We run high-wire melon and tomato houses and want plants photographed along every row each day, which people now do from a trolley. We need a self-driving inspection robot that rides the heating pipes of an aisle and carries a camera head on a rising mast.

1. Volume: 50 a year.
2. Track: two 51 mm steel pipes at 550 mm centres, tops 70 mm above the floor, supports below the pipes. The spacing can be 6 mm out either way. The pipes end open at the path, and the robot must stop itself with all wheels still on.
3. Size: at most 950 mm wide and 1,350 mm long. With the mast down, at most 1.4 m from floor to top, to pass under the crop conveyor.
4. Mass: at most 105 kg with battery; four people lift it between rows.
5. Viewpoint: camera no higher than 1.25 m above the pipes at its lowest, rising at least 0.9 m from there and to 1.9 m or more, full travel within 30 s. It turns at least 150 degrees each way.
6. The head also carries 1 kg of further sensors.
7. Travel at 0.5 m/s; 6 hours on a charge. One person changes the battery at the row end without taking the covers off.
8. Workers share the aisle. It must slow to a creep before it reaches someone, stop on touch, and have an emergency stop that kills all motion. Without power it must neither roll nor let the head sink.
9. An 80 N sideways pull on the fully raised head must not tip it.
10. Surroundings: wet pipes up to 60 °C, air to 35 °C, condensing damp, drips from above. Leaves and strings must find nothing to catch in on the mast.
11. The maker is a small sheet-metal and machine shop that buys in its drives. It can take on no more than two dedicated moulds or forming tools.

## Design

**What the brief fixes**

Three load cases size most of the robot.
- Tipping: all 105 kg rests on one pipe, 1,030 N, so 515 N on each of two wheels.
- Side pull: 80 N at the camera with the mast fully up.
- Braking on wet steel, where I assume a friction of 0.25.

The pieces add up to about 93 kg. The specification's 110 kg include 17 kg of track.

**Getting 0.9 m of rise out of a low robot**

1. *Two telescopic stages.* A fixed mast with a camera carriage would stand about 2 m tall and fail the 1.4 m limit. A single stage needs 900 mm of stroke plus about 195 mm of overlap. With its foot 131 mm above the pipes and 163 mm from tube to lens, the camera could not go below 1,389 mm. Two stages of 500 mm give 1,100 to 2,100 mm.

2. *Square aluminium tubes on screwed-in glides.* The tubes are 90 x 4, 75 x 4 and 60 x 3. Extrusions vary, so 32 threaded acetal plugs are screwed in until 0.05 mm of play is left. At full lift the outer pair of glide rows is 195 mm apart. The 80 N pull acts 1,219 mm above the upper row: 80 x (1,219 + 195) / 195 = 580 N on two plugs, or about 4.6 MPa on their 63 mm² faces.

3. *A telescopic screw.* A belt hoist would hold the head by its brake alone. Trapezoidal screws of 4 mm lead hold it by friction too, though with little to spare: the Tr 18 screw locks only above a friction of about 0.08, so grease and vibration matter. The lift motor therefore has a spring-applied brake. The lower Tr 18 screw lifts the middle tube. Through a sliding bronze key it also turns the hollow Tr 30 screw, which lifts the inner tube.
   - Speed: 3,000 rpm / 10 x 4 mm = 20 mm/s a stage, 40 mm/s at the head.
   - Force available: 0.19 N m x 10 x 0.8 at 30% screw efficiency gives about 700 N.
   - Force needed: 4.3 kg of middle stage, plus twice the 6 kg above it, is about 160 N before friction and bellows.
   - Brake: with 1 kg of extra sensors the load is 180 N. If the threads didn't grip at all, 180 N x 4 mm / 2π / 10 = 0.011 N m would reach the motor; the brake holds 0.2 N m. It makes the motor 200 mm long, which ends 57 mm below the roof of the flared foot.
   - Two 6001 bearings take the thrust. The gears have 40 teeth of module 2, which puts the 52 mm motor 80 mm from the column's axis, 9 mm clear of the tube.

4. *Bellows over everything.* Pleated coated fabric keeps drips and leaves off the tubes. Wire ribs in the upper 16 folds keep the cloth off the column.

**Staying on the pipes, and stopping on them**

5. *Flanged wheels with play.* Coned flanges leave 6.8 mm a side, so a gauge 6 mm narrow still leaves 3.8 mm. The acetal wheels have TPU tyres for grip and quiet.

6. *One driven axle.* Driving both would double the grip, but it isn't needed. Accelerating 93 kg at 0.5 m/s² takes 47 N, and rolling about 27 N. The rear axle, with some 47% of the weight, grips with 0.25 x 0.47 x 93 x 9.81 = 107 N. A 200 W motor with a 30:1 gearhead and a 1:1 roller chain gives 100 rpm, 0.52 m/s on a 100 mm tread, and 320 N rated. Grip is the limit, not torque.

7. *Axles of 20 mm C45 in UCP204 blocks.* At the 16 mm wheel seat, with the gauge 6 mm wide and the robot hard over, 515 N x 49 mm / 402 mm³ = 63 MPa before the keyway. Each block is pushed against a pin, which squares the axle.

8. *Looking ahead for the rail's end.* Braking at 1.15 m/s² with 50 ms delay takes about 135 mm from 0.5 m/s. An inductive sensor at each end looks down at a pipe 170 mm ahead of the axle.

**A carriage that people can share an aisle with**

9. *Slow, touch, stop.* A scanner under each nose watches a field 950 mm wide, 500 mm beyond the bumper, and holds the robot to 0.1 m/s while anything is there. From that creep it stops in about 9.5 mm, and the bumper gives 16 mm after switching. Stop button and bumpers drop a contactor that cuts travel, lift and pan; the spring-applied brakes of travel and lift fall in.

10. *Welded frame of 30 x 30 x 2 tube.* The wheels stand outside the bearings, so with all the weight on one pipe the near side member gets 1,030 x (288 + 216) / 432 = 1,200 N. Over the 700 mm wheelbase that is 1,200 x 0.7 / 4 = 210 N m, about 113 MPa in S235.

11. *Folded steel cover, 1.5 mm.* A moulded shell would need large tools. Hatches in both sides bare battery, fuses and plugs. The battery is 25.6 V, 40 Ah: 1,024 Wh x 0.8 / 120 W = 6.8 h.

**Turning the head without winding up its cables**

12. *Fixed gear, walking servo.* The neck turns on two 6805 bearings round a hollow spindle. The servo rides in the head and walks round a fixed gear, 1:1. It gives 1.1 N m rated; starting the head to 90 deg/s in a quarter of a second takes under 0.2 N m. A slip ring in the spindle spares the cables. Two pins end the turn at 170.4 degrees.

13. *Cables inside.* One supply and one data cable, 4.8 mm thick, rise behind the column in an energy chain of 48 mm radius, ten cable diameters.

**Making**

- Laser and brake: cover, hatches, flared foot, brackets, trays. Long hand-touched edges are brushed.
- Sawn and drilled: frame tubes (welded, powder coated) and mast tubes (anodised).
- Milled: column foot, carriers, mast cap.
- Turned: axles, hubs, wheels, glides, upper screw and nut, spindle, neck. Gears are hobbed.
- Nylon powder printing: head housing and bumper caps, so no tools.
- Dedicated tools: the tyre mould and the pleating form.
- Bought: motors, battery, bearings, chain, lower screw with nut, camera, scanners, safety relay, computer.

**Assembly and service**

1. Weld and coat frame and cover.
2. Mould tyres onto wheels, build the axles, bolt them up against their pins.
3. Fit motor and chain, tension it, add guard, rail sensors and scanners.
4. Build the column on the bench from the lift screws outward, set the glides, bolt it to the mast plate.
5. Fit belly plate, electronics shelf and harness.
6. Lower the cover over the column, then the lid with its bellows.
7. Slide in and clamp the battery; close the hatches.
8. Plug in and screw on the top plate, then build neck, servo, camera and housing.
9. Set it on the rails, home the axes and try every stop.

For service, the bellows' eight upper screws, the top plate's four and two plugs free the whole head. With the bellows' upper cuff loose and each stage 460 mm up, holes in the tubes bare the foot glides on two faces; at full lift, others bare both lift screws.

**Check against the brief**

- Track and gauge: met, 3.8 mm of play a side on the narrowest track, and the treads still rest on the pipes' crowns on the widest.
- Stop at the rail's end: to be tested. The margin is 35 mm and rests on the assumed wet friction; each sensor sees one pipe only. So the controller, whose program isn't in the model yet, must make the robot creep over the last metres of each row, counted by the motor's encoder, and all the way while it doesn't know the row's length or its own place in it. That cuts the 135 mm to 9.5; how many metres depends on wheel slip, still to be measured.
- Size: met, about 822 mm over the bumper caps, 1,196 mm long, 1.26 m high with the mast down.
- Mass: met, about 93 kg, or 94 kg with the extra sensors. Four handles, rated 600 N, carry 94 x 9.81 / 4 = 231 N each.
- Viewpoint: met, 1,100 to 2,100 mm above the pipes in about 25 s, 170 degrees each way.
- Payload of 1 kg: met. Each side of the printed housing has four M5 inserts in closed bosses, 100 mm apart in height. With the whole kilogram on one side, 60 mm off the wall, the upper two are pulled with 9.81 x 60 / 100 = 5.9 N. On a 50 mm strip of the 3 mm wall that makes 5.9 x 100 / 154 x 27 / 75 = 1.4 MPa, and printed nylon bears some 45. The lift has the force for it, and the servo needs 0.12 N m more.
- Speed: met, 0.5 m/s.
- Six hours: to be tested, since the 120 W mean is an estimate.
- Battery change: open. One person can slide the 9.5 kg pack out with the main cover on, but the side hatch is itself a panel on six screws. It must get hinges and latches, or the buyer must say that it doesn't count as a cover.
- People: to be tested as a whole. The scanners look ahead, not sideways. Their fields are taught 950 mm wide, the most that the brief lets the robot fill, and so reach 64 mm past the bumper caps on each side; at 820 mm they would end level with them. Whether leaves there slow the robot has to be tried in a row. On one side of each nose the rail sensor and its bracket stand in the beam. At the bumper's corner their shadow ends 470 + 411 x 70 / 238.5 = 591 mm from the robot's middle, and the corner itself at 561. A leg is thicker than those 30 mm and shows beyond them. The scanners' order states no performance level; the one that the creep needs under ISO 13849-1 has to be worked out and written in.
- Holding without power: met for the head, not shown for travel. The travel brake's torque isn't specified; to use all the wet grip it needs 107 N x 0.05 m / 30 = 0.18 N m at the motor, which must go into the order. The lift's brake holds the head and its extra sensors without help from the threads, with 0.2 N m against 0.011.
- Tipping: met, 93 x 9.81 x 0.268 / 2.16 = 113 N at the top of the head, with the centre of mass taken on the centreline.
- Damp and leaves: to be tested. The mast is closed, but the chassis is partly open below and the hatches have no gasket. Bellows life is unproven. Before release the hatches must get gaskets, and the bellows a cycle test.
- Heat: not shown. With pipes at 60 °C and air at 35 °C, the temperature under the cover has to be worked out against the limits of battery and electronics, and the tyres' creep under load.
- Tools: met, two.
- Volume: 50 a year is about one a week; whether the shop has the hours for that is still to be worked out.

I also accept that the camera's pitch is set by hand, within 12 degrees, and that removing the cover means lifting it over the column.

design.py (build123d, millimetres) builds the pieces and their assembly, and ends with product, the parts list, where each made piece names the folder of its shop programs. Its other words: bodies: what moves as one, the first standing still; joins: how the copies of a body hold; joints: a tree, each at 0 in the pose drawn; lifts_off: kept on by its weight, or free to be pulled out; stops: copies that meet at the end of a range; couples: gears, screws, belts and cables; cables: drawn only; order: each copy with the way it comes from, and how far; show: about six seconds of the product at work; slings: cloth or cord fast to two bodies; yearly: how many are made in a year; spec: the ratings, loads, sizes and flows of such a product; drives: what moves each axis; tools: tool points with their payload; tolerances: datums, sizes and fits that matter, by piece. Part 1 of 5:

FILE: design.py
"""Greenhouse rail inspection robot: a carriage on heating pipes, a telescopic mast in bellows and a panning camera head."""

import math
from functools import cache

from build123d import *


# Track: heating pipe 51 x 2.25 on galvanised supports
GAUGE, PIPE_D, PIPE_WALL, RAIL_TOP = 550, 51, 2.25, 70
RAIL_LENGTH, SUPPORT_PITCH = 2600, 1250  # one bay each way of a row that runs on
SUPPORT_L, SUPPORT_W = 660, 70
TRAVEL = 900

# Cover; its origin is the middle of the deck's top. The rear nose is the front one's twin
DECK_Z, COVER_W, DECK_L, COVER_H, SHEET = 345, 780, 770, 215, 1.5
NOSE_L, NOSE_BOW, NOSE_ANGLE = 140, 38, 30
END_Y = DECK_L / 2 + NOSE_L + NOSE_BOW
END_R = ((COVER_W / 2) ** 2 + NOSE_BOW**2) / (2 * NOSE_BOW)
END_ANGLE = math.degrees(math.asin(COVER_W / 2 / END_R))
NOSE_SCREWS, CONTROL_ROW = (30, 110), 70  # down the slope from the crease
KEY_X, TOGGLE_X, LAMP_X, DISPLAY_X = -162, -100, 100, 162
DISPLAY_W, DISPLAY_L, DISPLAY_RIM = 44, 120, 6
STOP_X, CHARGE_X, RELEASE_X = 0, 110, -300  # on the rear nose
PANEL_HOLE, SENSOR_HOLE = 22.3, 18.5  # IEC 60947-5-1 controls; M18 sensors
SONAR_X, SONAR_Z = 332, -135
LID = (480, 750)
LID_WAY, LID_STRIP, LID_SEAL, LID_GAP = (410, 700), 22, 1, 0.8  # the way in the deck; the gasket, free and squeezed
LID_TOP = LID_GAP + SHEET
MAST_WAY, COAMING_H = (224, 260), 20
HATCH_WAY, HATCH_LAP, HATCH_Z = (670, 126), 24, -94  # one in each side, for battery, fuses and plugs
SIDE_LIP = 20  # folded in along the foot of each side
HANDLE_WAY, HANDLE_SCREW, HANDLE_Y, HANDLE_Z = (100, 40), 60, 440, -130  # two in each side
DUCT_L, DUCT_Y, DUCT_Z = 500, -140, -197  # inside each side, under its hatch
BUMPER_H, BUMPER_OUT, BUMPER_CAP = 50, 35, 16
BUMPER_Z = BUMPER_H / 2 - COVER_H
BUMPER_SCREWS, BUMPER_LEAD, CARRIER_STRIP = (-360, -180, 0, 180, 360), 90, (36, 8)
BUMPER_SCREW_HOLE, BUMPER_LEAD_HOLE, BUSH_D, CHAMBER_D, CHAMBER_AT = 6.5, 12, 8, 22, 21.5

# Flared foot and bellows
FLARE_W, FLARE_H, FLARE_ANGLE = 295, 125, 70
DEEPER = 40  # foot, bellows and top plate are this much deeper than wide
FLARE_TAB, FLARE_SCREW, FLARE_SEAL, FLARE_GAP = 24, (90, 150), 2, 1.7  # the gasket, free and squeezed
FOLDS, CLOTH, CREASE_R, CUFF_H = 24, 0.5, 0.5, (8, 18)  # the cloth is 1,820 long and opens to 1,560
BELLOWS_LOW, BELLOWS_HIGH, BELLOWS_WAIST = 208, 162, 122
RIB_D, RIB_R, RIB_GAP, RIBS = 2, 4, 0.4, 16  # a wire rib inside the root of each upper fold
LOW_FRAME, HIGH_FRAME, FRAME_BAND, FRAME_T, CUFF_SCREW = 188, 140, 12, 6, 30
TOP_PLATE_W, TOP_PLATE_T = 144, 4

# Running gear
WHEELBASE, TREAD_D, TREAD_W, FLANGE_D, FLANGE_RIM, FLANGE_W = 700, 100, 56, 130, 4, 11  # the flange is coned 25 degrees
TYRE_SEAT, TYRE_LIP, TYRE_PEG, TYRE_PEGS, TYRE_PEG_Z = 88, (94, 3), (6, 5), 12, 20  # the tyre is moulded on, behind a lip and into a ring of holes
WHEEL_X, WHEEL_WEB, WHEEL_DISH = 241, 40, 76  # the flanges clear the pipes by 6.8 a side
HUB_D, HUB_FLANGE_D, HUB_FLANGE_T, HUB_PROUD, HUB_PCD = 40, 70, 8, 2, 56
AXLE_D, SEAT_D, SEAT_L, AXLE_WASHER = 20, 16, 49.5, (8.4, 23, 4)
AXLE_Z, SHOULDER_X = RAIL_TOP + TREAD_D / 2, WHEEL_X - HUB_PROUD
AXLE_END = SHOULDER_X + SEAT_L
WHEEL_KEY, SPROCKET_KEY = (5, 3, 25, 2.3), (6, 3.5, 18, 2.8)  # DIN 6885 A: width, depth in the shaft, length, depth in the hub
BLOCK_H, BLOCK_BOLTS, BLOCK_L, BLOCK_W, BLOCK_BASE = 33.3, 95, 127, 38, 14  # pillow block UCP204
BLOCK_X = SHOULDER_X - 4 - BLOCK_W / 2  # its cast foot stays 4 off the hub
BLOCK_STOP = (6, 18)  # each block is pushed against a pin, which squares the axle
CHAIN_PITCH, ROLLER_D, SPROCKET_TEETH, CHAIN_SPAN = 9.525, 6.35, 20, 14  # ISO 606 06B
SPROCKET_R = CHAIN_PITCH / 2 / math.sin(math.pi / SPROCKET_TEETH)
SPROCKET_X, SPROCKET_L, TOOTH_W = 131, 22, 5.3
CHAIN_X = SPROCKET_X + SPROCKET_L - TOOTH_W / 2
MOTOR_X, MOTOR_Y, MOTOR_L = 120, WHEELBASE / 2 - CHAIN_SPAN * CHAIN_PITCH, 225
MOTOR_PILOT, MOTOR_PCD, MOTOR_SHAFT = 40, 52, 14  # 60 mm planetary gearhead
RELEASE_ARM, RELEASE_LUG = 45, 208  # the brake's hand release: off the motor's axis, and behind its face
BRACKET_T, BRACKET_W, BRACKET_L, BRACKET_BOLTS = 5, 124, 66, [(x, y) for x in (-24, -52) for y in (-45, 45)]
GUARD_X, GUARD_Y, GUARD_W, GUARD_L, GUARD_Z, GUARD_FLANGE = 152, 284, 34, 220, 78, 22
GUARD_SCREW = GUARD_L / 2 + 15

# Frame
TUBE, TUBE_WALL, TUBE_R = 30, 2, 3
FRAME_X, POST_Y, SIDE_L, CROSS_Y = 220, 290, 1080, (-445, -90, 90, 445)
PAD_T, PAD_L = 10, 150
FRAME_Z = AXLE_Z + BLOCK_H + PAD_T
FRAME_TOP = FRAME_Z + TUBE
BEARER_T, BEARER_R, BEARER_NOSE = 6, 8, 125
POST_L = DECK_Z - SHEET - BEARER_T - FRAME_TOP
CROSS_L, CROSS_SCREW = 2 * FRAME_X - TUBE, 175
PLATE_T, MAST_PLATE = 8, (280, 180)
BRIDGE_X, BRIDGE_W, BRIDGE_L = 118, 136, CROSS_Y[3] - CROSS_Y[2] - TUBE
BRIDGE_Y = (CROSS_Y[2] + CROSS_Y[3]) / 2
BELLY = (400, 206)
FEELER_Y, FEELER_Z, FEELER_W, FEELER_SCREW, FEELER_T = 520, 110, 40, 9, 3  # rail sensors, 170 ahead of the axles; a driver passes the bearers' tips
SCANNER_Y, SCANNER, SCANNER_SCREW, SCANNER_PLATE = 470, (50, 36, 70), 31, (76, 50)  # one under each nose; its beam sweeps level, between rails and bumper

# Battery and electrics
BATTERY, BATTERY_Y, PLUG, PLUG_DEPTH, PLUG_Z = (490, 160, 105), -185, (48, 37, 16), 14, 78  # plug SB50
TRAY_T, TRAY_WALL, TRAY_EAR, TRAY_END = 2, 40, (30, 22), BATTERY[0] / 2 + 0.5
TRAY_TOP = FRAME_TOP + TRAY_T
CLAMP_W, CLAMP_LIP, CLAMP_WINDOW, CLAMP_SCREW, CLAMP_GAP, CLAMP_FOAM = 140, 22, (110, 72), (98, 27), 4, 6
SHELF_T, SHELF_W, SHELF_FRONT, SHELF_BACK, SHELF_NOTCH = 5, 400, 78, 458, (300, 100)
SHELF_TOP = FRAME_TOP + SHELF_T
MODULES = {  # middle x, y; length, width, height
    "Fuse block": (140, 135, 90, 50, 30),
    "Converter": (145, 195, 74, 60, 30),
    "Contactor": (150, 255, 50, 45, 52),
    "Safety relay": (125, 320, 120, 45, 55),
    "Travel driver": (80, 392, 120, 75, 34),
    "Computer": (-112, 370, 140, 105, 45),
}
MAIN_FUSE, EAR_L, EAR_T, TERMINAL_H = (112, 0, 60, 28, 26), 12, 2, 9
FAN_AT, FAN, FAN_H, FAN_SCREWS = (8, 292), 80, 25, 71.5
GROMMET_AT, GROMMET_D = (5, 150), 32
BOARD_AT, BOARD, BOARD_T, BOARD_INSET, STANDOFF_H = (-115, 215), (150, 110), 1.6, 5, 10
INPUTS = ("low limit", "high limit", "front rail", "rear rail", "stop state")
SOCKETS = {
    **{name: (-66, 40 - 12.5 * k) for k, name in enumerate(INPUTS)},
    "lamp": (-19, -48), "display": (-7, -48), "lift encoder": (10, -48), "mast": (31, -48), "computer link": (51, -48),
    "motor supply": (66, -32), "lift motor": (66, -10), "brake": (66, 12), "logic supply": (66, 34),
    "driver bus": (-12, 48), "computer bus": (-28, 48),
}

# Mast; heights count from the mast plate with the mast closed
MAST_Z = FRAME_TOP + PLATE_T
STAGE_STROKE, OVERRUN, STAGE_OUT, LEAD = 510, 5, 203, 4  # from buffer to buffer; the working stroke ends short of each by the overrun
OUTER, MIDDLE, INNER = (90, 4), (75, 4), (60, 3)  # square tubes: width, wall; each lot is measured, and its plugs are milled to suit
PLUG_PLAY, PLUG_R, PLUG_SCREW = 0.2, 4, 18
FOOT_T, FOOT_H, FOOT_W, FOOT_X, FOOT_R, FOOT_BOLTS, FOOT_RECESS = 14, 40, 146, (-112, 84), 8, (140, 120), 56
THRUST_BEARING, THRUST_Z, THRUST_PCD, SHAFT_WAY = (12, 28, 8), 3, 37, 23
THRUST_SHOULDER = 16  # it bears on the inner ring of the 6001, clear of the seal
THRUST_TOP = THRUST_Z + 2 * THRUST_BEARING[2]
RECESS_Z = THRUST_TOP - 0.2  # the retainer bears on the bearings alone
SLIM_BEARING, SLIM_RING, SLIM_LIP = (25, 37, 7), 28.5, 33  # 6805
CLIP_GROOVE, CLIP_T, CLIP_LUG, CLIP_ROOM = 23.9, 1.2, 4.4, 35  # DIN 471 25
RETAINER_T, CARRIER_PCD, CARRIER_H, CARRIER_SCREW_Z, CARRIER_REBATE = 2, 46, 36, 29, (2.5, 22)
BUFFER_H, BUFFER_AT, CAP_GAP = 3, 34, 4  # closed, the cap stays clear of the middle tube with the buffers squeezed
MIDDLE_Z, INNER_Z, TUBES_TOP = FOOT_H + BUFFER_H, 114, 796
OUTER_L, MIDDLE_L, INNER_L = TUBES_TOP - 2 - FOOT_T, TUBES_TOP - MIDDLE_Z, TUBES_TOP + CAP_GAP - INNER_Z
LUG, LUG_SCREW, LUG_PAD = (28, 30, 3), 8, 6  # upper stop: a padded lug on two sides of the middle tube meets a plate in the outer tube's rim
RIM_STOP_Z = FOOT_T + OUTER_L - LUG[1] / 2
LUG_Z = RIM_STOP_Z - LUG[1] - LUG_PAD - STAGE_STROKE - MIDDLE_Z
CAP_T, CAP_L, CAP_PLUG, CAP_SCREW, CAP_SCREW_Z, CAP_PAIR, CABLE_WAY, NUT_ROOM = 14, 96, 24, 30, 12, (-8, 8), (10, 12), (10, 4)
GLIDE_D, GLIDE_PITCH, GLIDE_L, GLIDE_KEY = 12, 1, 8, 5  # screwed through the walls; 0.9 each way takes up the extrusions' scatter, and wear
GLIDE_PLAY, GLIDE_Z, OUTER_GLIDE_Z, GLIDE_INSET = 0.05, 12, 36, (11, 8)  # at full lift the rows are 195 and 148 apart
SERVICE_LIFT, KEY_HOLE, GREASE_HOLE = 460, 6.5, 12
LOWER_SCREW, UPPER_SCREW, UPPER_BORE, LOWER_TOP, UPPER_L = 18, 30, 20, 625, 575
TR_DEPTH, TR_ROOT, TR_ANGLE, TR_RELIEF = 2.25, 1.4, 30, (25, 6)
UPPER_FOOT, UPPER_COLLAR, GROOVE, GROOVE_EASE = 12, 22, (4.1, 4), 0.5  # the groove's edges are eased, to spare the nut
DRIVE_KEY, DRIVE_STEM, DRIVE_KEY_Z = (4, 30), 14, 12
LOWER_NUT, UPPER_NUT, NUT_FLANGE = (28, 20, 48, 38), (40, 24, 62, 54), 8  # body, its length, flange, screw circle
LIFT_MODULE, LIFT_TEETH, LIFT_FACE, LIFT_GEAR_L, LIFT_HUB, LIFT_LAND, LIFT_KEY = 2, 40, 12, 17, 21, (17, 1), (4, 2.5, 10)
LIFT_MOTOR_X, LIFT_MOTOR_D, LIFT_MOTOR_L, LIFT_PILOT, LIFT_PCD = -LIFT_MODULE * LIFT_TEETH, 52, 200, 32, 40  # with brake and encoder
SWITCH_SCREW, SWITCH_T = 10, 6
SWITCH_Z = [MIDDLE_Z + CARRIER_SCREW_Z + lift for lift in (OVERRUN, STAGE_STROKE - OVERRUN)]  # each is on for 8 either side, and so up to its buffer
MAST_CABLE, RING_LEAD, CABLE_Z, MAST_DUCT, MAST_DUCT_X, MAST_DUCT_Z = 4.8, 3.5, 6, (16, 8, 420), 12, (140, 200)
LINK, LINK_WAY, LINK_EAR, LINK_SCREW = (10, 15), (7, 11), (14, 20, 3), 5  # energy chain, 1,280 long
LOOP_R, LOOP_Y, ANCHOR_Z, LINK_DROP = 10 * MAST_CABLE, 54, 630, 100  # its two cables roll on ten diameters
LOOP_Z, EAR_X = ANCHOR_Z - LINK_EAR[1] - STAGE_STROKE + STAGE_OUT, LOOP_R - (LINK[0] + LINK_EAR[0]) / 2
HANGER_T, HANGER_SCREW, HANGER_SHELF, HANGER_DROP = 2, 18, (52, 19), 42
M8_AT, M8_BARREL, M8_SOCKET_L, M8_PLUG_L, M8_GRIP = (10, 62), 12, 18, 30, 6
TROUGH_X, TROUGH_Y, TROUGH_Z, TROUGH_SCREW, TROUGH_ROWS = LOOP_R + LINK[0] / 2 + 1, (9, 37, 63), (35, 640), 15, (190, 405, 620)
CAP_Z = TUBES_TOP + CAP_GAP + 2 * STAGE_OUT
TOP_Z = MAST_Z + CAP_Z + CAP_T + TOP_PLATE_T
BELLOWS_Z = DECK_Z + LID_TOP + FLARE_GAP + FLARE_H
BELLOWS_H = TOP_Z - TOP_PLATE_T - BELLOWS_Z

# Pan unit and head; heights count from the top plate
PAN_POSE, PAN_RANGE = -8, 170
NECK_D, NECK_GAP, HEAD_Z, HEAD_W, HEAD_H, HEAD_WALL = 65, 1, 34, 160, 160, 3
HEAD_D = 130
FACE_SCREWS, SLOT, SLOT_Z, NOTCH, WINDOW_T = 120, (120, 25), 141, (38, 8), 2
SENSOR_PITCH, SENSOR_Y, SENSOR_BOSS = (50, 100), 10, (14, 11)  # inserts for further sensors, four in each side; the lower bosses pass over the servo's gear
LIGHT_AT, PROBE_AT, BEACON_AT = (-35, 10), (-2, -20), (30, 10)
TAPE_W, TAPE_T, GASKET_T, GASKET_GAP = 6, 0.6, 1.5, 1
WINDOW, WINDOW_Z = (SLOT[0] + 2 * TAPE_W + 2, SLOT[1] + NOTCH[1] + 2 * TAPE_W + 2), SLOT_Z - NOTCH[1] / 2
LENS_X, MASK, MASK_T, MASK_HOLE = (-47.5, -12, 12, 47.5), (124, 41), 8, 18  # black foam between camera and window, squeezed by a third
HEAD_MID, NECK_TOP = HEAD_Z + HEAD_H / 2, HEAD_Z + HEAD_WALL
SPINDLE_FLANGE, SPINDLE_PILOT, SPINDLE_BORE, SPINDLE_PCD, SPINDLE_TOP = (60, 5), (22, 3), 16, 48, 65
SLIP_RING_L, SLIP_RING_COLLAR, SLIP_RING_SCREW_Z = 35, (20, 1.5), 45
SEAL_Z, PAN_BEARING_Z, NECK_PCD = 11, 13, 50  # V-ring VA 28, 7.5 high and fitted at 6
SPACER_L = NECK_TOP - PAN_BEARING_Z - 2 * SLIM_BEARING[2]
PAN_MODULE, PAN_TEETH, PAN_FACE, PAN_GEAR_Z, PAN_HUB, PAN_GEAR_TOP = 1.5, 32, 9, 44, 38, 61
SET_Z, FLAT_DEPTH, SERVO_X = 57, 0.5, PAN_MODULE * PAN_TEETH
STOP_PIN, STOP_R, STOP_Z = (4, 12), 24, (-3, 5.5)  # one pin in the spindle's flange, one under the neck; they meet at 170.4 degrees
SADDLE_T, SADDLE_TOP, SADDLE_W, SADDLE_SPAN, SADDLE_SCREW, SADDLE_SLOT = 2, 66, 32, 82, 50, 2.5
SERVO_CASE, SERVO_OFFSET, HORN_Z, HORN_D, HORN_PCD = (28.5, 46.5, 34), 12, 60, 20, 14
SERVO_SCREWS = [(x, SERVO_OFFSET + y) for x in (-11, 11) for y in (-20, 20)]
BASE_W, BASE_T, CHEEK_Y, CHEEK_W, REAR_SCREW = 132, 3, -45, 20, 20
CAMERA, CAMERA_BACK, CAMERA_SCREWS, PITCH_SCREWS, CAMERA_PITCH = (124, 26, 29), -28, 95, 18, 12
HEAD_BOARD, HEAD_BOARD_Z, BOSS_H, ROUTER, ROUTER_Z = (130, 52), 98, 6, (70, 45, 20), 155
HEAD_SOCKETS = {"mast": (-27, -19), "camera": (-8, -19), "servo": (12, -19), "router": (32, -19), "router link": (-23, 19), "light": (-6, 19), "probe": (10, 19), "beacon": (30, 19)}

PITCH = {2.5: 0.45, 3: 0.5, 4: 0.7, 5: 0.8, 6: 1, 8: 1.25, 10: 1.5}
TAP_DRILL = {2.5: 2.05, 3: 2.5, 4: 3.3, 5: 4.2, 6: 5, 8: 6.8, 10: 8.5}
CLEAR = {2.5: 2.9, 3: 3.4, 4: 4.5, 5: 5.5, 6: 6.6, 8: 9, 10: 11}
CLINCH = {3: (4.2, 6.3, 1.5), 4: (5.4, 7.9, 2), 5: (6.4, 8.7, 2)}  # hole, body, height
CLINCH_HOLE, RIVET_HOLE, RIVET_L, WAVE_T, LEAD_IN = CLINCH[5][0], 7, 10, 0.5, 0.5
EDGE_BREAK, LONG_EDGE = 0.3, 21  # the long cut edges of panels are brushed before coating

UP, DOWN, LEFT, RIGHT, FRONT, BACK = (0, 0, 1), (0, 0, -1), (-1, 0, 0), (1, 0, 0), (0, -1, 0), (0, 1, 0)
STANDING, HANGING = (Align.CENTER, Align.CENTER, Align.MIN), (Align.CENTER, Align.CENTER, Align.MAX)
CUT, BOTH, QUARTERS = Mode.SUBTRACT, (-1, 1), (0, 90, 180, 270)


# Features


def sin(a):
    return math.sin(math.radians(a))


def cos(a):
    return math.cos(math.radians(a))


def tan(a):
    return math.tan(math.radians(a))


def ring_of(circle, count, start=45):
    return [(circle / 2 * cos(start + 360 * k / count), circle / 2 * sin(start + 360 * k / count)) for k in range(count)]


def corners(w, l):
    return [(i * w / 2, j * l / 2) for j in BOTH for i in BOTH]


def facing(at, way, across=None):
    """A place whose z points the given way."""
    return Plane(origin=at, z_dir=way, x_dir=across).location


def rod(d, z0, z1, at=((0, 0),), mode=Mode.ADD):
    with Locations(*[(x, y, z0) for x, y in at]):
        Cylinder(d / 2, z1 - z0, align=STANDING, mode=mode)


def slab(w, l, z0, z1, at=((0, 0),), r=0, mode=Mode.ADD):
    with BuildSketch(Plane.XY.offset(z0)) as outline:
        with Locations(*at):
            RectangleRounded(w, l, r) if r else Rectangle(w, l)
    extrude(outline.sketch, z1 - z0, mode=mode)


def hexagon(flats, z0, z1, mode=Mode.ADD):
    with BuildSketch(Plane.XY.offset(z0)) as outline:
        RegularPolygon(flats / 2, 6, major_radius=False)
    extrude(outline.sketch, z1 - z0, mode=mode)


def turned(*outline, mode=Mode.ADD):
    """A revolved body from (diameter, z) corners."""
    with BuildSketch(Plane.XZ) as section:
        with BuildLine():
            Polyline(*[(d / 2, z) for d, z in outline], close=True)
        make_face()
    revolve(section.sketch, Axis.Z, mode=mode)


def pierce(places, d, depth):
    with Locations(*places):
        Cylinder(d / 2, 2 * depth, mode=CUT)


def mouth(d, z, way=UP, at=(0, 0)):
    """The lead-in of a bore that opens the given way."""
    with Locations(facing((*at, z), way)):
        Cone(d / 2 - 1, d / 2 + LEAD_IN, 1 + LEAD_IN, align=HANGING, mode=CUT)


def drilled(at, along, d, depth, **more):
    return {"at": tuple(at), "along": tuple(along), "d": d, "depth": depth, **more}


def tapped(at, along, size, depth):
    return drilled(at, along, TAP_DRILL[size], round(depth + 3 * PITCH[size], 1), tap=size, tap_depth=depth)


def drill(holes):
    """Cuts the listed holes, those of one size at once."""
    sizes = {}
    for hole in holes:
        sizes.setdefault((hole.get("ream", hole["d"]), *[hole.get(k, 0) for k in ("depth", "tap", "tap_depth", "countersink")]), []).append(facing(hole["at"], -Vector(hole["along"])))
    for (d, depth, tap, tap_depth, sink), places in sizes.items():
        with Locations(*places):
            Cylinder(d / 2, depth, align=HANGING, mode=CUT)
            if tap:
                Cylinder(tap / 2, tap_depth, align=HANGING, mode=CUT)
            if sink:
                Cone(0, sink / 2, sink / 2, align=HANGING, mode=CUT)


def panel(plane, t, *outline):
    """A flat of sheet metal on the plane."""
    with BuildSketch(plane) as flat:
        with BuildLine():
            Polyline(*outline, close=True)
        make_face()
    extrude(flat.sketch, t, dir=plane.z_dir)


def leg(plane, t, w, l, end=None, x=0):
    panel(plane, t, (x - w / 2, 0), (x + w / 2, 0), (x + (end or w) / 2, l), (x - (end or w) / 2, l))


def fold(plane, t, w, y, angle, r=None, x=0):
    """A bend of width w that starts at y on the plane; gives the plane of the next flat."""
    pivot = plane.from_local_coords((0, y, t + (r or t) if angle > 0 else -(r or t)))
    with BuildSketch(Plane(plane.from_local_coords((x, y, t / 2)), plane.x_dir, plane.y_dir)) as section:
        Rectangle(w, t)
    revolve(section.sketch, Axis(pivot, plane.x_dir * math.copysign(1, angle)), abs(angle))
    hinge = Axis(pivot, plane.x_dir)
    return Plane(pivot + (plane.from_local_coords((0, y, 0)) - pivot).rotate(hinge, angle), plane.x_dir, plane.z_dir.rotate(hinge, angle))


def break_edges(sheet, size):
    """Chamfers the long cut edges on both faces; with a size of 0 the piece stays as it leaves laser and brake."""
    if size:
        normals = {}
        for face in sheet.faces():
            for edge in face.edges():
                normals.setdefault(edge, []).append(face.normal_at(edge @ 0.5))
        chamfer([edge for edge, sides in normals.items() if sides[0].get_angle(sides[-1]) > 45 and edge.length > LONG_EDGE and not edge.is_closed], size)


def toward(angle, z=0):
    """A level plane whose y is turned by the angle."""
    return Plane((0, 0, z), (cos(angle), sin(angle), 0), UP)


def rounded_path(points, r):
    """Start, middle and end of the arc at each corner of a path, each with its direction."""
    points, arcs = [Vector(p) for p in points], []
    for before, here, after in zip(points, points[1:], points[2:]):
        a, b = (here - before).normalized(), (after - here).normalized()
        half = a.get_angle(b) / 2
        arcs.append([(here - a * r * tan(half), a), (here + (b - a).normalized() * r * (1 / cos(half) - 1), (a + b).normalized()), (here + b * r * tan(half), b)])
    return (points[0], (points[1] - points[0]).normalized()), arcs, (points[-1], (points[-1] - points[-2]).normalized())


def strip(plane, t, r, *points):
    """The section of a folded strip, from the corners of its middle line."""
    first, arcs, last = rounded_path(points, r + t / 2)
    sides = [[p + Vector(-way.Y, way.X) * side for p, way in (first, *sum(arcs, []), last)] for side in (t / 2, -t / 2)]
    edges = [Edge.make_line(sides[0][k], sides[1][k]) for k in (0, -1)]
    for side in sides:
        edges += [Edge.make_line(*side[k : k + 2]) for k in range(0, len(side), 3)]
        edges += [Edge.make_three_point_arc(*side[k : k + 3]) for k in range(1, len(side) - 1, 3)]
    return plane * Face(Wire(edges))


def teeth(module, count, backlash, z0, z1):
    """Involute spur teeth of 20 degrees, one of them on +x."""
    pitch_r = module * count / 2
    base, root, tip = pitch_r * cos(20), pitch_r - 1.25 * module, pitch_r + module
    involute = lambda r: math.sqrt(max(r * r / base**2 - 1, 0)) - math.acos(min(base / r, 1))
    half = lambda r: math.degrees((math.pi * module / 2 - backlash) / (2 * pitch_r) + involute(pitch_r) - involute(r))
    spot = lambda k, r, side: (r * cos(360 * k / count + side * half(r)), r * sin(360 * k / count + side * half(r)), z0)
    edges = []
    for k in range(count):
        edges += [Edge.make_three_point_arc(*[spot(k, r, side) for r in (root, pitch_r, tip)]) for side in BOTH]
        edges += [Edge.make_line(spot(k, tip, -1), spot(k, tip, 1)), Edge.make_line(spot(k, root, 1), spot(k + 1, root, -1))]
    extrude(Face(Wire(edges)), z1 - z0, dir=UP)


def keyway(bore, w, depth, z0, z1):
    slab(bore / 2 + depth, w, z0, z1, [((bore / 2 + depth) / 2, 0)], mode=CUT)


def keyseat(d, w, depth, length, z):
    with BuildSketch(Plane((d / 2 - depth, 0, z), UP, RIGHT)) as outline:
        SlotOverall(length, w)
    extrude(outline.sketch, w, mode=CUT)


def trapezoid(root, side, start, end):
    """Cuts a right-hand thread turn by turn, from its root outward (1) or inward (-1); the groove crosses +x at the start."""
    crest, wide = root / 2 + side * (TR_DEPTH + 0.2), TR_ROOT + 2 * (TR_DEPTH + 0.2) * tan(TR_ANGLE / 2)
    with BuildSketch(Plane.XZ, mode=Mode.PRIVATE) as section:
        with BuildLine():
            Polyline((root / 2, -TR_ROOT / 2), (crest, -wide / 2), (crest, wide / 2), (root / 2, TR_ROOT / 2), close=True)
        make_face()
    with BuildLine(mode=Mode.PRIVATE) as path:
        Helix(LEAD, LEAD, root / 2)
    turn = sweep(section.sketch, path.line, is_frenet=True, mode=Mode.PRIVATE)
    with Locations(*[(0, 0, start + k * LEAD) for k in range(math.ceil((end - start) / LEAD))]):
        add(turn, mode=CUT)


def on_nose(x, down, end=-1):
    return facing((x, end * (DECK_L / 2 + down * cos(NOSE_ANGLE)), -down * sin(NOSE_ANGLE)), (0, end * sin(NOSE_ANGLE), cos(NOSE_ANGLE)), RIGHT)


def on_wall(x, z):
    across = math.sqrt(END_R**2 - x * x)
    return facing((x, END_R - END_Y - across, z), (x, -across, 0), (across, x, 0))


# Cover

LID_SCREWS = corners(2 * FRAME_X, 2 * POST_Y)
COVER_SCREWS = [on_nose(s * FRAME_X, down, end) for end in BOTH for down in NOSE_SCREWS for s in BOTH]
DECK_SCREWS = [Pos(x, y) for x, y in LID_SCREWS] + COVER_SCREWS
FLARE_SCREWS = corners(2 * FLARE_SCREW[0], 2 * FLARE_SCREW[1])
HATCH_SCREWS = [(i * (HATCH_WAY[0] + HATCH_LAP) / 2, HATCH_Z + j * (HATCH_WAY[1] + HATCH_LAP) / 2) for j in BOTH for i in (-1, 0, 1)]
HANDLES = [(s * HANDLE_Y, HANDLE_Z) for s in BOTH]
HANDLE_SCREWS = [(y + s * HANDLE_SCREW, z) for y, z in HANDLES for s in BOTH]


def wall_top(reach):
    """Height of the deck's lower edge, so far beyond the crease."""
    return -reach * tan(NOSE_ANGLE) - SHEET * cos(NOSE_ANGLE) - 0.05


@cache
def make_deck(edge_break=EDGE_BREAK):
    setback = 2 * SHEET * tan(NOSE_ANGLE / 2)
    side, middle = NOSE_L / cos(NOSE_ANGLE) - setback, (NOSE_L + NOSE_BOW) / cos(NOSE_ANGLE) - setback
    with BuildPart() as deck:
        slab(COVER_W, DECK_L - 2 * setback, -SHEET, 0)
        for end in (0, 180):
            with BuildSketch(fold(toward(end, -SHEET), SHEET, COVER_W, DECK_L / 2 - setback, -NOSE_ANGLE)):
                with BuildLine():
                    Polyline((COVER_W / 2, side), (COVER_W / 2, 0), (-COVER_W / 2, 0), (-COVER_W / 2, side))
                    ThreePointArc((-COVER_W / 2, side), (0, middle), (COVER_W / 2, side))
                make_face()
            extrude(amount=SHEET)
        slab(*LID_WAY, -SHEET, 0, r=10, mode=CUT)
        pierce(DECK_SCREWS, 7.5, 3)
        pierce([on_nose(KEY_X, CONTROL_ROW), *[on_nose(x, CONTROL_ROW, 1) for x in (STOP_X, CHARGE_X, RELEASE_X)]], PANEL_HOLE, 3)
        pierce([on_nose(TOGGLE_X, CONTROL_ROW)], 12.3, 3)
        pierce([on_nose(LAMP_X, CONTROL_ROW)], 8.3, 3)
        with BuildSketch(on_nose(DISPLAY_X, CONTROL_ROW)):
            RectangleRounded(DISPLAY_W - 2 * DISPLAY_RIM + 1, DISPLAY_L - 4 * DISPLAY_RIM + 1, 2)
        extrude(amount=3, both=True, mode=CUT)
        break_edges(deck, edge_break)
    return deck.part


@cache
def make_deck_lid(edge_break=EDGE_BREAK):
    """It carries the flared foot and the bellows, and bares the electronics from above."""
    with BuildPart() as lid:
        slab(*LID, -SHEET, 0, r=4)
        slab(*MAST_WAY, -SHEET, 0, r=SHEET, mode=CUT)
        rod(7.5, -SHEET, 0, LID_SCREWS, CUT)
        rod(6, -SHEET, 0, FLARE_SCREWS, CUT)
        break_edges(lid, edge_break)
    return lid.part


@cache
def make_cover_side(edge_break=EDGE_BREAK):
    crease, end = DECK_L / 2 - SHEET * tan(NOSE_ANGLE / 2), DECK_L / 2 + NOSE_L - SHEET
    low, foot = -SHEET - (end - crease) * tan(NOSE_ANGLE), COVER_H - 2 * SHEET
    with BuildPart() as side:
        with BuildSketch() as outline:
            Polygon((-end, -foot), (end, -foot), (end, low), (crease, -SHEET), (-crease, -SHEET), (-end, low), align=None)
            fillet(outline.vertices().group_by(Axis.Y)[-1], 2 * SHEET)
        extrude(amount=SHEET)
        leg(fold(toward(180), SHEET, 2 * end, foot, -90), SHEET, 2 * end, SIDE_LIP)
        slab(*HATCH_WAY, 0, SHEET, [(0, HATCH_Z)], 10, CUT)
        slab(*[side + 1 for side in HANDLE_WAY], 0, SHEET, HANDLES, 6, CUT)
        rod(CLINCH_HOLE, 0, SHEET, HATCH_SCREWS + HANDLE_SCREWS, CUT)
        break_edges(side, edge_break)
    return side.part


@cache
def make_hatch(edge_break=EDGE_BREAK):
    with BuildPart() as hatch:
        slab(*[side + 2 * HATCH_LAP for side in HATCH_WAY], 0, SHEET, [(0, HATCH_Z)], 10)
        rod(6.5, 0, SHEET, HATCH_SCREWS, CUT)
        break_edges(hatch, edge_break)
    return hatch.part


@cache
def make_coaming():
    """Half of the upstand that keeps water on the lid out of the mast's way."""
    x, y = [(side + SHEET) / 2 for side in MAST_WAY]
    with BuildPart() as coaming:
        extrude(strip(Plane.XY, SHEET, SHEET, (-x, 0), (-x, y), (x, y), (x, 0)), COAMING_H, dir=UP)
    return coaming.part


def bowed(section, angle=END_ANGLE, mode=Mode.ADD):
    """Sweeps a section along the bow of the end wall."""
    pivot = Axis((0, END_R - END_Y, 0), UP)
    revolve(section.rotate(pivot, -angle), pivot, 2 * angle, mode=mode)


def wall_plane(z=0):
    """Across the middle of the end wall: x points out of it, y up."""
    return Plane((0, -END_Y, z), FRONT, LEFT)


@cache
def make_cover_end(edge_break=EDGE_BREAK):
    with BuildPart() as end:
        with BuildSketch(wall_plane(), mode=Mode.PRIVATE) as section:
            Rectangle(SHEET, COVER_H, align=Align.MAX)
        bowed(section.sketch)
        with BuildSketch(Plane.XZ):
            with BuildLine():
                edge, high = COVER_W / 2, wall_top(NOSE_L)
                ThreePointArc((-edge, high), (0, wall_top(NOSE_L + NOSE_BOW)), (edge, high))
                Polyline((edge, high), (edge + 5, high), (edge + 5, 5), (-edge - 5, 5), (-edge - 5, high), (-edge, high))
            make_face()
        extrude(amount=END_Y + 5, mode=CUT)
        pierce([on_wall(s * SONAR_X, SONAR_Z) for s in BOTH], SENSOR_HOLE, 3)
        pierce([on_wall(x, BUMPER_Z) for x in BUMPER_SCREWS], BUMPER_SCREW_HOLE, 3)
        pierce([on_wall(BUMPER_LEAD, BUMPER_Z)], BUMPER_LEAD_HOLE, 3)
        break_edges(end, edge_break)
    return end.part


STRIP_ANGLE = END_ANGLE - 0.3
BUMPER_HOLES = [tapped(at.position, at.z_axis.direction, 5, CARRIER_STRIP[1] + 2) for at in (on_wall(x, 0) * Pos(0, 0, -0.01) for x in BUMPER_SCREWS)]
BUMPER_HOLES += [drilled(at.position, at.z_axis.direction, BUSH_D, CARRIER_STRIP[1] + 4) for at in [on_wall(BUMPER_LEAD, 0) * Pos(0, 0, -0.01)]]


@cache
def make_bumper_carrier():
    with BuildPart() as carrier:
        with BuildSketch(wall_plane(), mode=Mode.PRIVATE) as section:
            Rectangle(CARRIER_STRIP[1], CARRIER_STRIP[0], align=(Align.MIN, Align.CENTER))
        bowed(section.sketch, STRIP_ANGLE)
        drill(BUMPER_HOLES)
    return carrier.part


def bumper_outline(plane, more=0):
    with BuildSketch(plane) as section:
        with BuildLine():
            half, back = BUMPER_H / 2 + more, BUMPER_OUT - BUMPER_H / 2
            Polyline((back, half), (0, half), (0, -half), (back, -half))
            ThreePointArc((back, -half), (back + half, 0), (back, half))
        make_face()
    return section.sketch


@cache
def make_bumper_cap():
    with BuildPart() as cap:
        extrude(bumper_outline(Plane.XY, 2), BUMPER_CAP, dir=UP)
        fillet([e for e in cap.edges().group_by(Axis.Z)[-1] if e.center().X > 1], 10)
        rod(CHAMBER_D - 0.2, -16, 0, [(CHAMBER_AT, 0)])
        chamfer(cap.edges().sort_by(Axis.Z)[0], 1)
    return cap.part


def cuff_screws(frame):
    """Two screws in each side of a bellows frame."""
    x, y = (frame - FRAME_BAND) / 2, (frame + DEEPER - FRAME_BAND) / 2
    return corners(2 * x, 2 * CUFF_SCREW) + corners(2 * CUFF_SCREW, 2 * y)


@cache
def make_flared_foot(edge_break=EDGE_BREAK):
    """Its four corner seams are welded shut and ground flush; the welds aren't drawn"""
    top, low = 2 * SHEET * tan(FLARE_ANGLE / 2), 2 * SHEET * tan(90 - FLARE_ANGLE / 2)
    lid, slant = FLARE_W - 2 * (FLARE_H / tan(FLARE_ANGLE) + top), FLARE_H / sin(FLARE_ANGLE) - top - low
    with BuildPart() as foot:
        slab(lid, lid + DEEPER, FLARE_H - SHEET, FLARE_H)
        for angle, wider in zip(QUARTERS, (0, DEEPER, 0, DEEPER)):
            w = lid + wider - 1
            hem = w + 2 * slant * cos(FLARE_ANGLE) + 2.6
            flap = fold(toward(angle, FLARE_H - SHEET), SHEET, w, (lid + DEEPER - wider) / 2, -FLARE_ANGLE)
            leg(flap, SHEET, w, slant, hem)
            leg(fold(flap, SHEET, hem - 3, slant, FLARE_ANGLE - 180), SHEET, hem - 3, FLARE_TAB, hem - 3 - 2 * FLARE_TAB)
        opening = LOW_FRAME - 2 * FRAME_BAND
        slab(opening, opening + DEEPER, FLARE_H - SHEET, FLARE_H, r=6, mode=CUT)
        rod(CLEAR[4], FLARE_H - SHEET, FLARE_H, cuff_screws(LOW_FRAME), CUT)
        rod(CLINCH_HOLE, 0, SHEET, FLARE_SCREWS, CUT)
        break_edges(foot, edge_break)
    return foot.part


@cache
def make_flare_gasket():
    outside = FLARE_W - 6
    with BuildPart() as gasket:
        slab(outside, outside + DEEPER, 0, FLARE_SEAL, r=3)
        slab(outside - 2 * FLARE_TAB, outside + DEEPER - 2 * FLARE_TAB, 0, FLARE_SEAL, r=3, mode=CUT)
        rod(6, 0, FLARE_SEAL, FLARE_SCREWS, CUT)
    return gasket.part


# Bellows: four panels of stiff coated fabric, pleated hot, sewn at their mitres and bonded round a frame at each end.
# The deep folds at the foot stand by their mitres, round the plain outer tube. Each fold that rises past its rim has a wire rib,
# which holds its shape and keeps the cloth off the column.

FOLD_START = 2 * CUFF_H[0]
FOLD_RISE = (BELLOWS_H - CUFF_H[1] - FOLD_START) / FOLDS / 2
ROOT_Z = [FOLD_START + (2 * k + 1) * FOLD_RISE for k in range(FOLDS)]


def creases():
    """The corners of the cloth's middle line: half the width, and the height."""
    low, high, root, folds = (LOW_FRAME + CLOTH) / 2, (HIGH_FRAME + CLOTH) / 2, (BELLOWS_WAIST - CLOTH) / 2, []
    for k, z in enumerate(ROOT_Z):
        crest = (BELLOWS_LOW + (BELLOWS_HIGH - BELLOWS_LOW) * k / FOLDS - CLOTH) / 2
        rounding = (CREASE_R + CLOTH / 2) * (math.hypot(crest - root, FOLD_RISE) / FOLD_RISE - 1)
        folds += [(crest + rounding, z - FOLD_RISE), (root - rounding, z)]
    return [(low, 0), (low, CUFF_H[0]), *folds, (high, BELLOWS_H - CUFF_H[1]), (high, BELLOWS_H)]


def bellows_panel(wider):
    """It faces +x."""
    with BuildPart() as cloth:
        extrude(strip(Plane.XZ, CLOTH, CREASE_R, *creases()), BELLOWS_LOW, both=True)
        with BuildSketch():
            Polygon((-wider / 2, 0), (BELLOWS_LOW, -BELLOWS_LOW - wider / 2), (BELLOWS_LOW, BELLOWS_LOW + wider / 2), align=None)
        extrude(amount=BELLOWS_H, mode=Mode.INTERSECT)
    return cloth.part


@cache
def make_bellows_front():
    return bellows_panel(0)


@cache
def make_bellows_side():
    return bellows_panel(DEEPER)


RIB_X = (BELLOWS_WAIST - CLOTH - RIB_D) / 2 - 0.1
RIB_Y = RIB_X + DEEPER / 2
RIB_LINE = [(RIB_GAP / 2, RIB_Y), (RIB_X, RIB_Y), (RIB_X, -RIB_Y), (-RIB_X, -RIB_Y), (-RIB_X, RIB_Y), (-RIB_GAP / 2, RIB_Y)]


@cache
def make_bellows_rib():
    with BuildPart() as rib:
        with BuildLine():
            FilletPolyline(*RIB_LINE, radius=RIB_R)
        with BuildSketch(Plane(RIB_LINE[0], z_dir=RIGHT)):
            Circle(RIB_D / 2)
        sweep()
    return rib.part


def frame_holes(frame):
    return [tapped((x, y, FRAME_T), DOWN, 4, FRAME_T + 1.5) for x, y in cuff_screws(frame)]


def bellows_frame(frame):
    with BuildPart() as band:
        slab(frame, frame + DEEPER, 0, FRAME_T, r=1)
        slab(frame - 2 * FRAME_BAND, frame + DEEPER - 2 * FRAME_BAND, 0, FRAME_T, r=3, mode=CUT)
        drill(frame_holes(frame))
    return band.part


@cache
def make_lower_bellows_frame():
    return bellows_frame(LOW_FRAME)


@cache
def make_upper_bellows_frame():
    return bellows_frame(HIGH_FRAME)


# Frame: tubes lie along their own z, with +y on top

FEELER_SCREWS = [end * FEELER_Y + s * FEELER_SCREW for end in BOTH for s in BOTH]
SIDE_HOLES = [drilled((0, TUBE / 2, -y), FRONT, RIVET_HOLE, TUBE_WALL + 4, countersink=RIVET_HOLE + 1) for y in FEELER_SCREWS]
SIDE_HOLES += [drilled((BLOCK_X - FRAME_X, -TUBE / 2, (end * WHEELBASE + s * BLOCK_BOLTS) / 2), BACK, 13, TUBE_WALL + 6) for end in BOTH for s in BOTH]  # for the pillow block bolts' tips
CROSS_HOLES = [drilled((0, side * TUBE / 2, s * CROSS_SCREW), (0, -side, 0), RIVET_HOLE, TUBE_WALL + 4, countersink=RIVET_HOLE + 1) for side in BOTH for s in BOTH]


def frame_tube(length, holes=()):
    with BuildPart() as tube:
        slab(TUBE, TUBE, -length / 2, length / 2, r=TUBE_R)
        slab(TUBE - 2 * TUBE_WALL, TUBE - 2 * TUBE_WALL, -length / 2, length / 2, r=TUBE_R - TUBE_WALL, mode=CUT)
        drill(holes)
    return tube.part


@cache
def make_side_member():
    return frame_tube(SIDE_L, SIDE_HOLES)


@cache
def make_cross_member():
    return frame_tube(CROSS_L, CROSS_HOLES)


@cache
def make_post():
    return frame_tube(POST_L)


BEARER_HOLES = [tapped((at * Pos(-FRAME_X, 0, -SHEET)).position, -at.z_axis.direction, 6, BEARER_T + 2) for at in DECK_SCREWS if at.position.X > 0]


@cache
def make_deck_bearer():
    under = SHEET + BEARER_T / 2
    crease, tip = DECK_L / 2 - under * tan(NOSE_ANGLE / 2), (on_nose(0, BEARER_NOSE, 1) * Pos(0, 0, -under)).position
    with BuildPart() as bearer:
        extrude(strip(Plane.YZ, BEARER_T, BEARER_R, (-tip.Y, tip.Z), (-crease, -under), (crease, -under), (tip.Y, tip.Z)), TUBE / 2, both=True)
        drill(BEARER_HOLES)
    return bearer.part


PAD_HOLES = [tapped((0, s * BLOCK_BOLTS / 2, PAD_T), DOWN, 10, PAD_T + 3) for s in BOTH]
PAD_HOLES += [drilled((0, (BLOCK_L + BLOCK_STOP[0]) / 2, PAD_T), DOWN, BLOCK_STOP[0], PAD_T + 3)]


@cache
def make_bearing_pad():
    with BuildPart() as pad:
        slab(BLOCK_W, PAD_L, 0, PAD_T, r=4)
        drill(PAD_HOLES)
    return pad.part


def ear_screws(x, y, length, *_):
    return [(x + s * (length + EAR_L) / 2, y) for s in BOTH]


FUSE_SCREWS = [(MAIN_FUSE[0], y) for y, _ in ear_screws(MAIN_FUSE[1], 0, MAIN_FUSE[2])]
MAST_PLATE_HOLES = [tapped((x, y, PLATE_T), DOWN, size, PLATE_T + 3) for size, spots in ((8, corners(*FOOT_BOLTS)), (4, FUSE_SCREWS)) for x, y in spots]


@cache
def make_mast_plate():
    with BuildPart() as plate:
        with BuildSketch():
            RectangleRounded(*MAST_PLATE, 6)
            with Locations((LIFT_MOTOR_X / 2, 0)):
                SlotCenterToCenter(-LIFT_MOTOR_X, LIFT_MODULE * (LIFT_TEETH + 2) + 8, mode=CUT)
        extrude(amount=PLATE_T)
        drill(MAST_PLATE_HOLES)
    return plate.part


BRIDGE_HOLES = [tapped((MOTOR_X + x - BRIDGE_X, MOTOR_Y + y - BRIDGE_Y, PLATE_T), DOWN, 8, PLATE_T + 3) for x, y in BRACKET_BOLTS]
BRIDGE_HOLES += [tapped((GUARD_X - BRIDGE_X, GUARD_Y + s * GUARD_SCREW - BRIDGE_Y, PLATE_T), DOWN, 5, PLATE_T + 2) for s in BOTH]


@cache
def make_motor_bridge(edge_break=EDGE_BREAK):
    with BuildPart() as bridge:
        slab(BRIDGE_W, BRIDGE_L, 0, PLATE_T, r=4)
        slab(64, 116, 0, PLATE_T, [(-16, 80)], 12, CUT)
        drill(BRIDGE_HOLES)
        break_edges(bridge, edge_break)
    return bridge.part


BELLY_SCREWS = corners(2 * CROSS_SCREW, 2 * CROSS_Y[2])


@cache
def make_belly_plate(edge_break=EDGE_BREAK):
    with BuildPart() as plate:
        slab(*BELLY, 0, SHEET, r=5)
        rod(7, 0, SHEET, BELLY_SCREWS, CUT)
        break_edges(plate, edge_break)
    return plate.part


# Running gear: wheels, hubs and axles lie along their own z

LIP_Z = FLANGE_W + TREAD_W
WHEEL_W = LIP_Z + TYRE_LIP[1]
WHEEL_LIP = [(TYRE_LIP[0] - 4, WHEEL_W), (TYRE_LIP[0], WHEEL_W - 2)]
WHEEL_SEAT = [(TYRE_LIP[0], LIP_Z), (TYRE_SEAT, LIP_Z), (TYRE_SEAT, FLANGE_W)]
WHEEL_FLANGE = [(TREAD_D, FLANGE_W), (FLANGE_D, FLANGE_RIM), (FLANGE_D, 0)]
WHEEL_INSIDE = [(WHEEL_DISH + 2, WHEEL_W), (WHEEL_DISH, WHEEL_W - 1), (WHEEL_DISH, WHEEL_WEB), (HUB_D + 2, WHEEL_WEB), (HUB_D, WHEEL_WEB - 1), (HUB_D, 0)]
PEGS = [Rot(0, 0, 360 * k / TYRE_PEGS) * facing((TYRE_SEAT / 2, 0, TYRE_PEG_Z), RIGHT) for k in range(TYRE_PEGS)]
WHEEL_HOLES = [tapped((x, y, WHEEL_WEB), DOWN, 6, 20) for x, y in ring_of(HUB_PCD, 4)] + [drilled(at.position, -at.z_axis.direction, *TYRE_PEG) for at in PEGS]


@cache
def make_rail_wheel():
    with BuildPart() as wheel:
        turned(*WHEEL_LIP, *WHEEL_SEAT, *WHEEL_FLANGE, *WHEEL_INSIDE[::-1])
        drill(WHEEL_HOLES)
    return wheel.part


@cache
def make_tyre():
    """Polyurethane of 90 Shore A. Its pegs carry drive and brake torque into the wheel."""
    with BuildPart() as tyre:
        rod(TREAD_D, FLANGE_W, LIP_Z)
        rod(TYRE_SEAT, FLANGE_W, LIP_Z, mode=CUT)
        with Locations(*PEGS):
            Cylinder(TYRE_PEG[0] / 2, TYRE_PEG[1], align=HANGING)
    return tyre.part


HUB_END, HUB_FIT = WHEEL_WEB + HUB_FLANGE_T, HUB_D - 0.06
HUB_OUTSIDE = [(HUB_FIT - 2, -HUB_PROUD), (HUB_FIT, 1 - HUB_PROUD), (HUB_FIT, WHEEL_WEB), (HUB_FLANGE_D - 1, WHEEL_WEB), (HUB_FLANGE_D, WHEEL_WEB + 0.5), (HUB_FLANGE_D, HUB_END)]
HUB_INSIDE = [(SEAT_D + 1, -HUB_PROUD), (SEAT_D, 0.5 - HUB_PROUD), (SEAT_D, HUB_END)]

HUB_HOLES = [drilled((x, y, HUB_END), DOWN, CLEAR[6], HUB_FLANGE_T + 3) for x, y in ring_of(HUB_PCD, 4)]


@cache
def make_wheel_hub():
    with BuildPart() as hub:
        turned(*HUB_OUTSIDE, *HUB_INSIDE[::-1])
        keyway(SEAT_D, WHEEL_KEY[0], WHEEL_KEY[3], -HUB_PROUD, HUB_END)
        drill(HUB_HOLES)
    return hub.part


SEAT_FIT = SEAT_D - 0.03
AXLE_HALF = [(SEAT_FIT - 2, AXLE_END), (SEAT_FIT, AXLE_END - 1), (SEAT_FIT, SHOULDER_X), (AXLE_D, SHOULDER_X)]
AXLE_HOLES = [tapped((0, 0, s * AXLE_END), (0, 0, -s), 8, 14) for s in BOTH]
WHEEL_KEY_Z = SHOULDER_X + 2.5 + WHEEL_KEY[2] / 2  # clear of the end screw's hole
KEYSEATS = [(SEAT_D, *WHEEL_KEY[:3], s * WHEEL_KEY_Z) for s in BOTH] + [(AXLE_D, *SPROCKET_KEY[:3], SPROCKET_X + SPROCKET_L / 2)]


@cache
def make_axle():
    """The end screws, at 20 N m, clamp each hub on a shoulder of 80 mm2: 160 MPa."""
    with BuildPart() as axle:
        turned((0, AXLE_END), *AXLE_HALF, *[(d, -z) for d, z in AXLE_HALF[::-1]], (0, -AXLE_END))
        for sizes in KEYSEATS:
            keyseat(*sizes)
        drill(AXLE_HOLES)
    return axle.part


BRACKET_HOLES = [drilled((BRACKET_T, y, z), LEFT, CLEAR[5], BRACKET_T + 3) for y, z in ring_of(MOTOR_PCD, 4)]


@cache
def make_motor_bracket():
    """Origin on the motor's axis, at its face. The slots tension the chain."""
    under = FRAME_Z - AXLE_Z - BRACKET_T
    with BuildPart() as bracket:
        extrude(strip(Plane.XZ, BRACKET_T, 6, (BRACKET_T / 2, -36), (BRACKET_T / 2, under + BRACKET_T / 2), (-BRACKET_L, under + BRACKET_T / 2)), BRACKET_W / 2, both=True)
        with BuildSketch(Plane.YZ):
            Circle(MOTOR_PILOT / 2 + 0.15)
        extrude(amount=BRACKET_T, mode=CUT)
        drill(BRACKET_HOLES)
        with BuildSketch(Plane.XY.offset(under)):
            with Locations(*BRACKET_BOLTS):
                SlotCenterToCenter(10, CLEAR[8], rotation=90)
        extrude(amount=BRACKET_T, mode=CUT)
    return bracket.part


@cache
def make_chain_guard(edge_break=EDGE_BREAK):
    high, floor = FRAME_Z - GUARD_Z, GUARD_L - 2 * SHEET
    with BuildPart() as guard:
        slab(GUARD_W, floor, 0, SHEET)
        for end in (0, 180):
            wall = fold(toward(end), SHEET, GUARD_W - 2, floor / 2, 90)
            leg(wall, SHEET, GUARD_W - 2, high - 4 * SHEET)
            leg(fold(wall, SHEET, GUARD_W - 2, high - 4 * SHEET, -90), SHEET, GUARD_W - 2, GUARD_FLANGE)
        leg(fold(toward(270), SHEET, floor - 2, GUARD_W / 2, 90), SHEET, floor - 2, high - 6)
        with BuildSketch(Plane.YZ.offset(GUARD_W / 2)):
            with Locations((WHEELBASE / 2 - GUARD_Y, AXLE_Z - GUARD_Z + 30)):
                SlotCenterToCenter(60, AXLE_D + 8, rotation=90)
        extrude(amount=3 * SHEET, mode=CUT)
        rod(6.5, high - SHEET, high, [(0, s * GUARD_SCREW) for s in BOTH], CUT)
        break_edges(guard, edge_break)
    return guard.part


@cache
def make_rail_sensor_bracket():
    """Origin on top of the side member."""
    web, foot, out = TUBE / 2 + 5, FEELER_Z - FRAME_TOP, GAUGE / 2 - FRAME_X
    with BuildPart() as bracket:
        extrude(strip(Plane.XZ, FEELER_T, FEELER_T, (-12, FEELER_T / 2), (web, FEELER_T / 2), (web, foot + FEELER_T / 2), (out + 20, foot + FEELER_T / 2)), FEELER_W / 2, both=True)
        rod(6, 0, FEELER_T, [(0, s * FEELER_SCREW) for s in BOTH], CUT)
        rod(SENSOR_HOLE, foot, foot + FEELER_T, [(out, 0)], CUT)
    return bracket.part


SCANNER_SCREWS = [(s * SCANNER_SCREW, 0) for s in BOTH]
SCANNER_HOLES = [tapped((x, y, 0), UP, 4, FEELER_T + 1.5) for x, y in SCANNER_SCREWS]


@cache
def make_scanner_plate():
    """Origin on the scanner's axis; it reaches back under the end cross member."""
    with BuildPart() as plate:
        slab(*SCANNER_PLATE, 0, FEELER_T, [(0, -10)], 4)
        drill(SCANNER_HOLES)
    return plate.part


# Battery tray and electronics shelf

CLAMP_SCREWS = [(s * CLAMP_SCREW[0], CLAMP_SCREW[1]) for s in BOTH]
TRAY_ENDS = [facing((s * TRAY_END, 0, TRAY_T), (s, 0, 0), (0, s, 0)) for s in BOTH]


@cache
def make_battery_tray():
    """A channel across the frame, open at both ends; the battery slides along it."""
    length = 2 * (TRAY_END - 2 * TRAY_T)
    with BuildPart() as tray:
        slab(length, BATTERY[1], 0, TRAY_T)
        for angle in (0, 180):
            wall = fold(toward(angle), TRAY_T, length, BATTERY[1] / 2, 90)
            leg(wall, TRAY_T, length, TRAY_WALL)
            for s in BOTH:
                end = Plane(wall.from_local_coords((0, TRAY_WALL - TRAY_EAR[0] / 2, 0)), wall.y_dir * s, wall.z_dir)
                leg(fold(end, TRAY_T, TRAY_EAR[0], length / 2, -90), TRAY_T, *TRAY_EAR)
        pierce([end * Pos(at) for end in TRAY_ENDS for at in CLAMP_SCREWS], CLINCH_HOLE, 2 * TRAY_T)
    return tray.part


@cache
def make_battery_clamp():
    """It shuts an end of the tray, with its lip over the battery; handle and plug pass its window."""
    wing, (low, high), top = CLAMP_SCREW[0] + 10, [CLAMP_SCREW[1] + s * TRAY_EAR[0] / 2 for s in BOTH], BATTERY[2] + CLAMP_GAP - TRAY_T
    half = [(CLAMP_W / 2, 4), (wing, low), (wing, high), (CLAMP_W / 2, top - 20), (CLAMP_W / 2, top)]
    with BuildPart() as clamp:
        panel(Plane.XY, TRAY_T, *half, *[(-x, y) for x, y in half[::-1]])
        leg(fold(Plane.XY, TRAY_T, CLAMP_W, top, -90), TRAY_T, CLAMP_W, CLAMP_LIP)
        slab(*CLAMP_WINDOW, 0, TRAY_T, [(0, top / 2)], 8, CUT)
        rod(6.5, 0, TRAY_T, CLAMP_SCREWS, CUT)
    return clamp.part
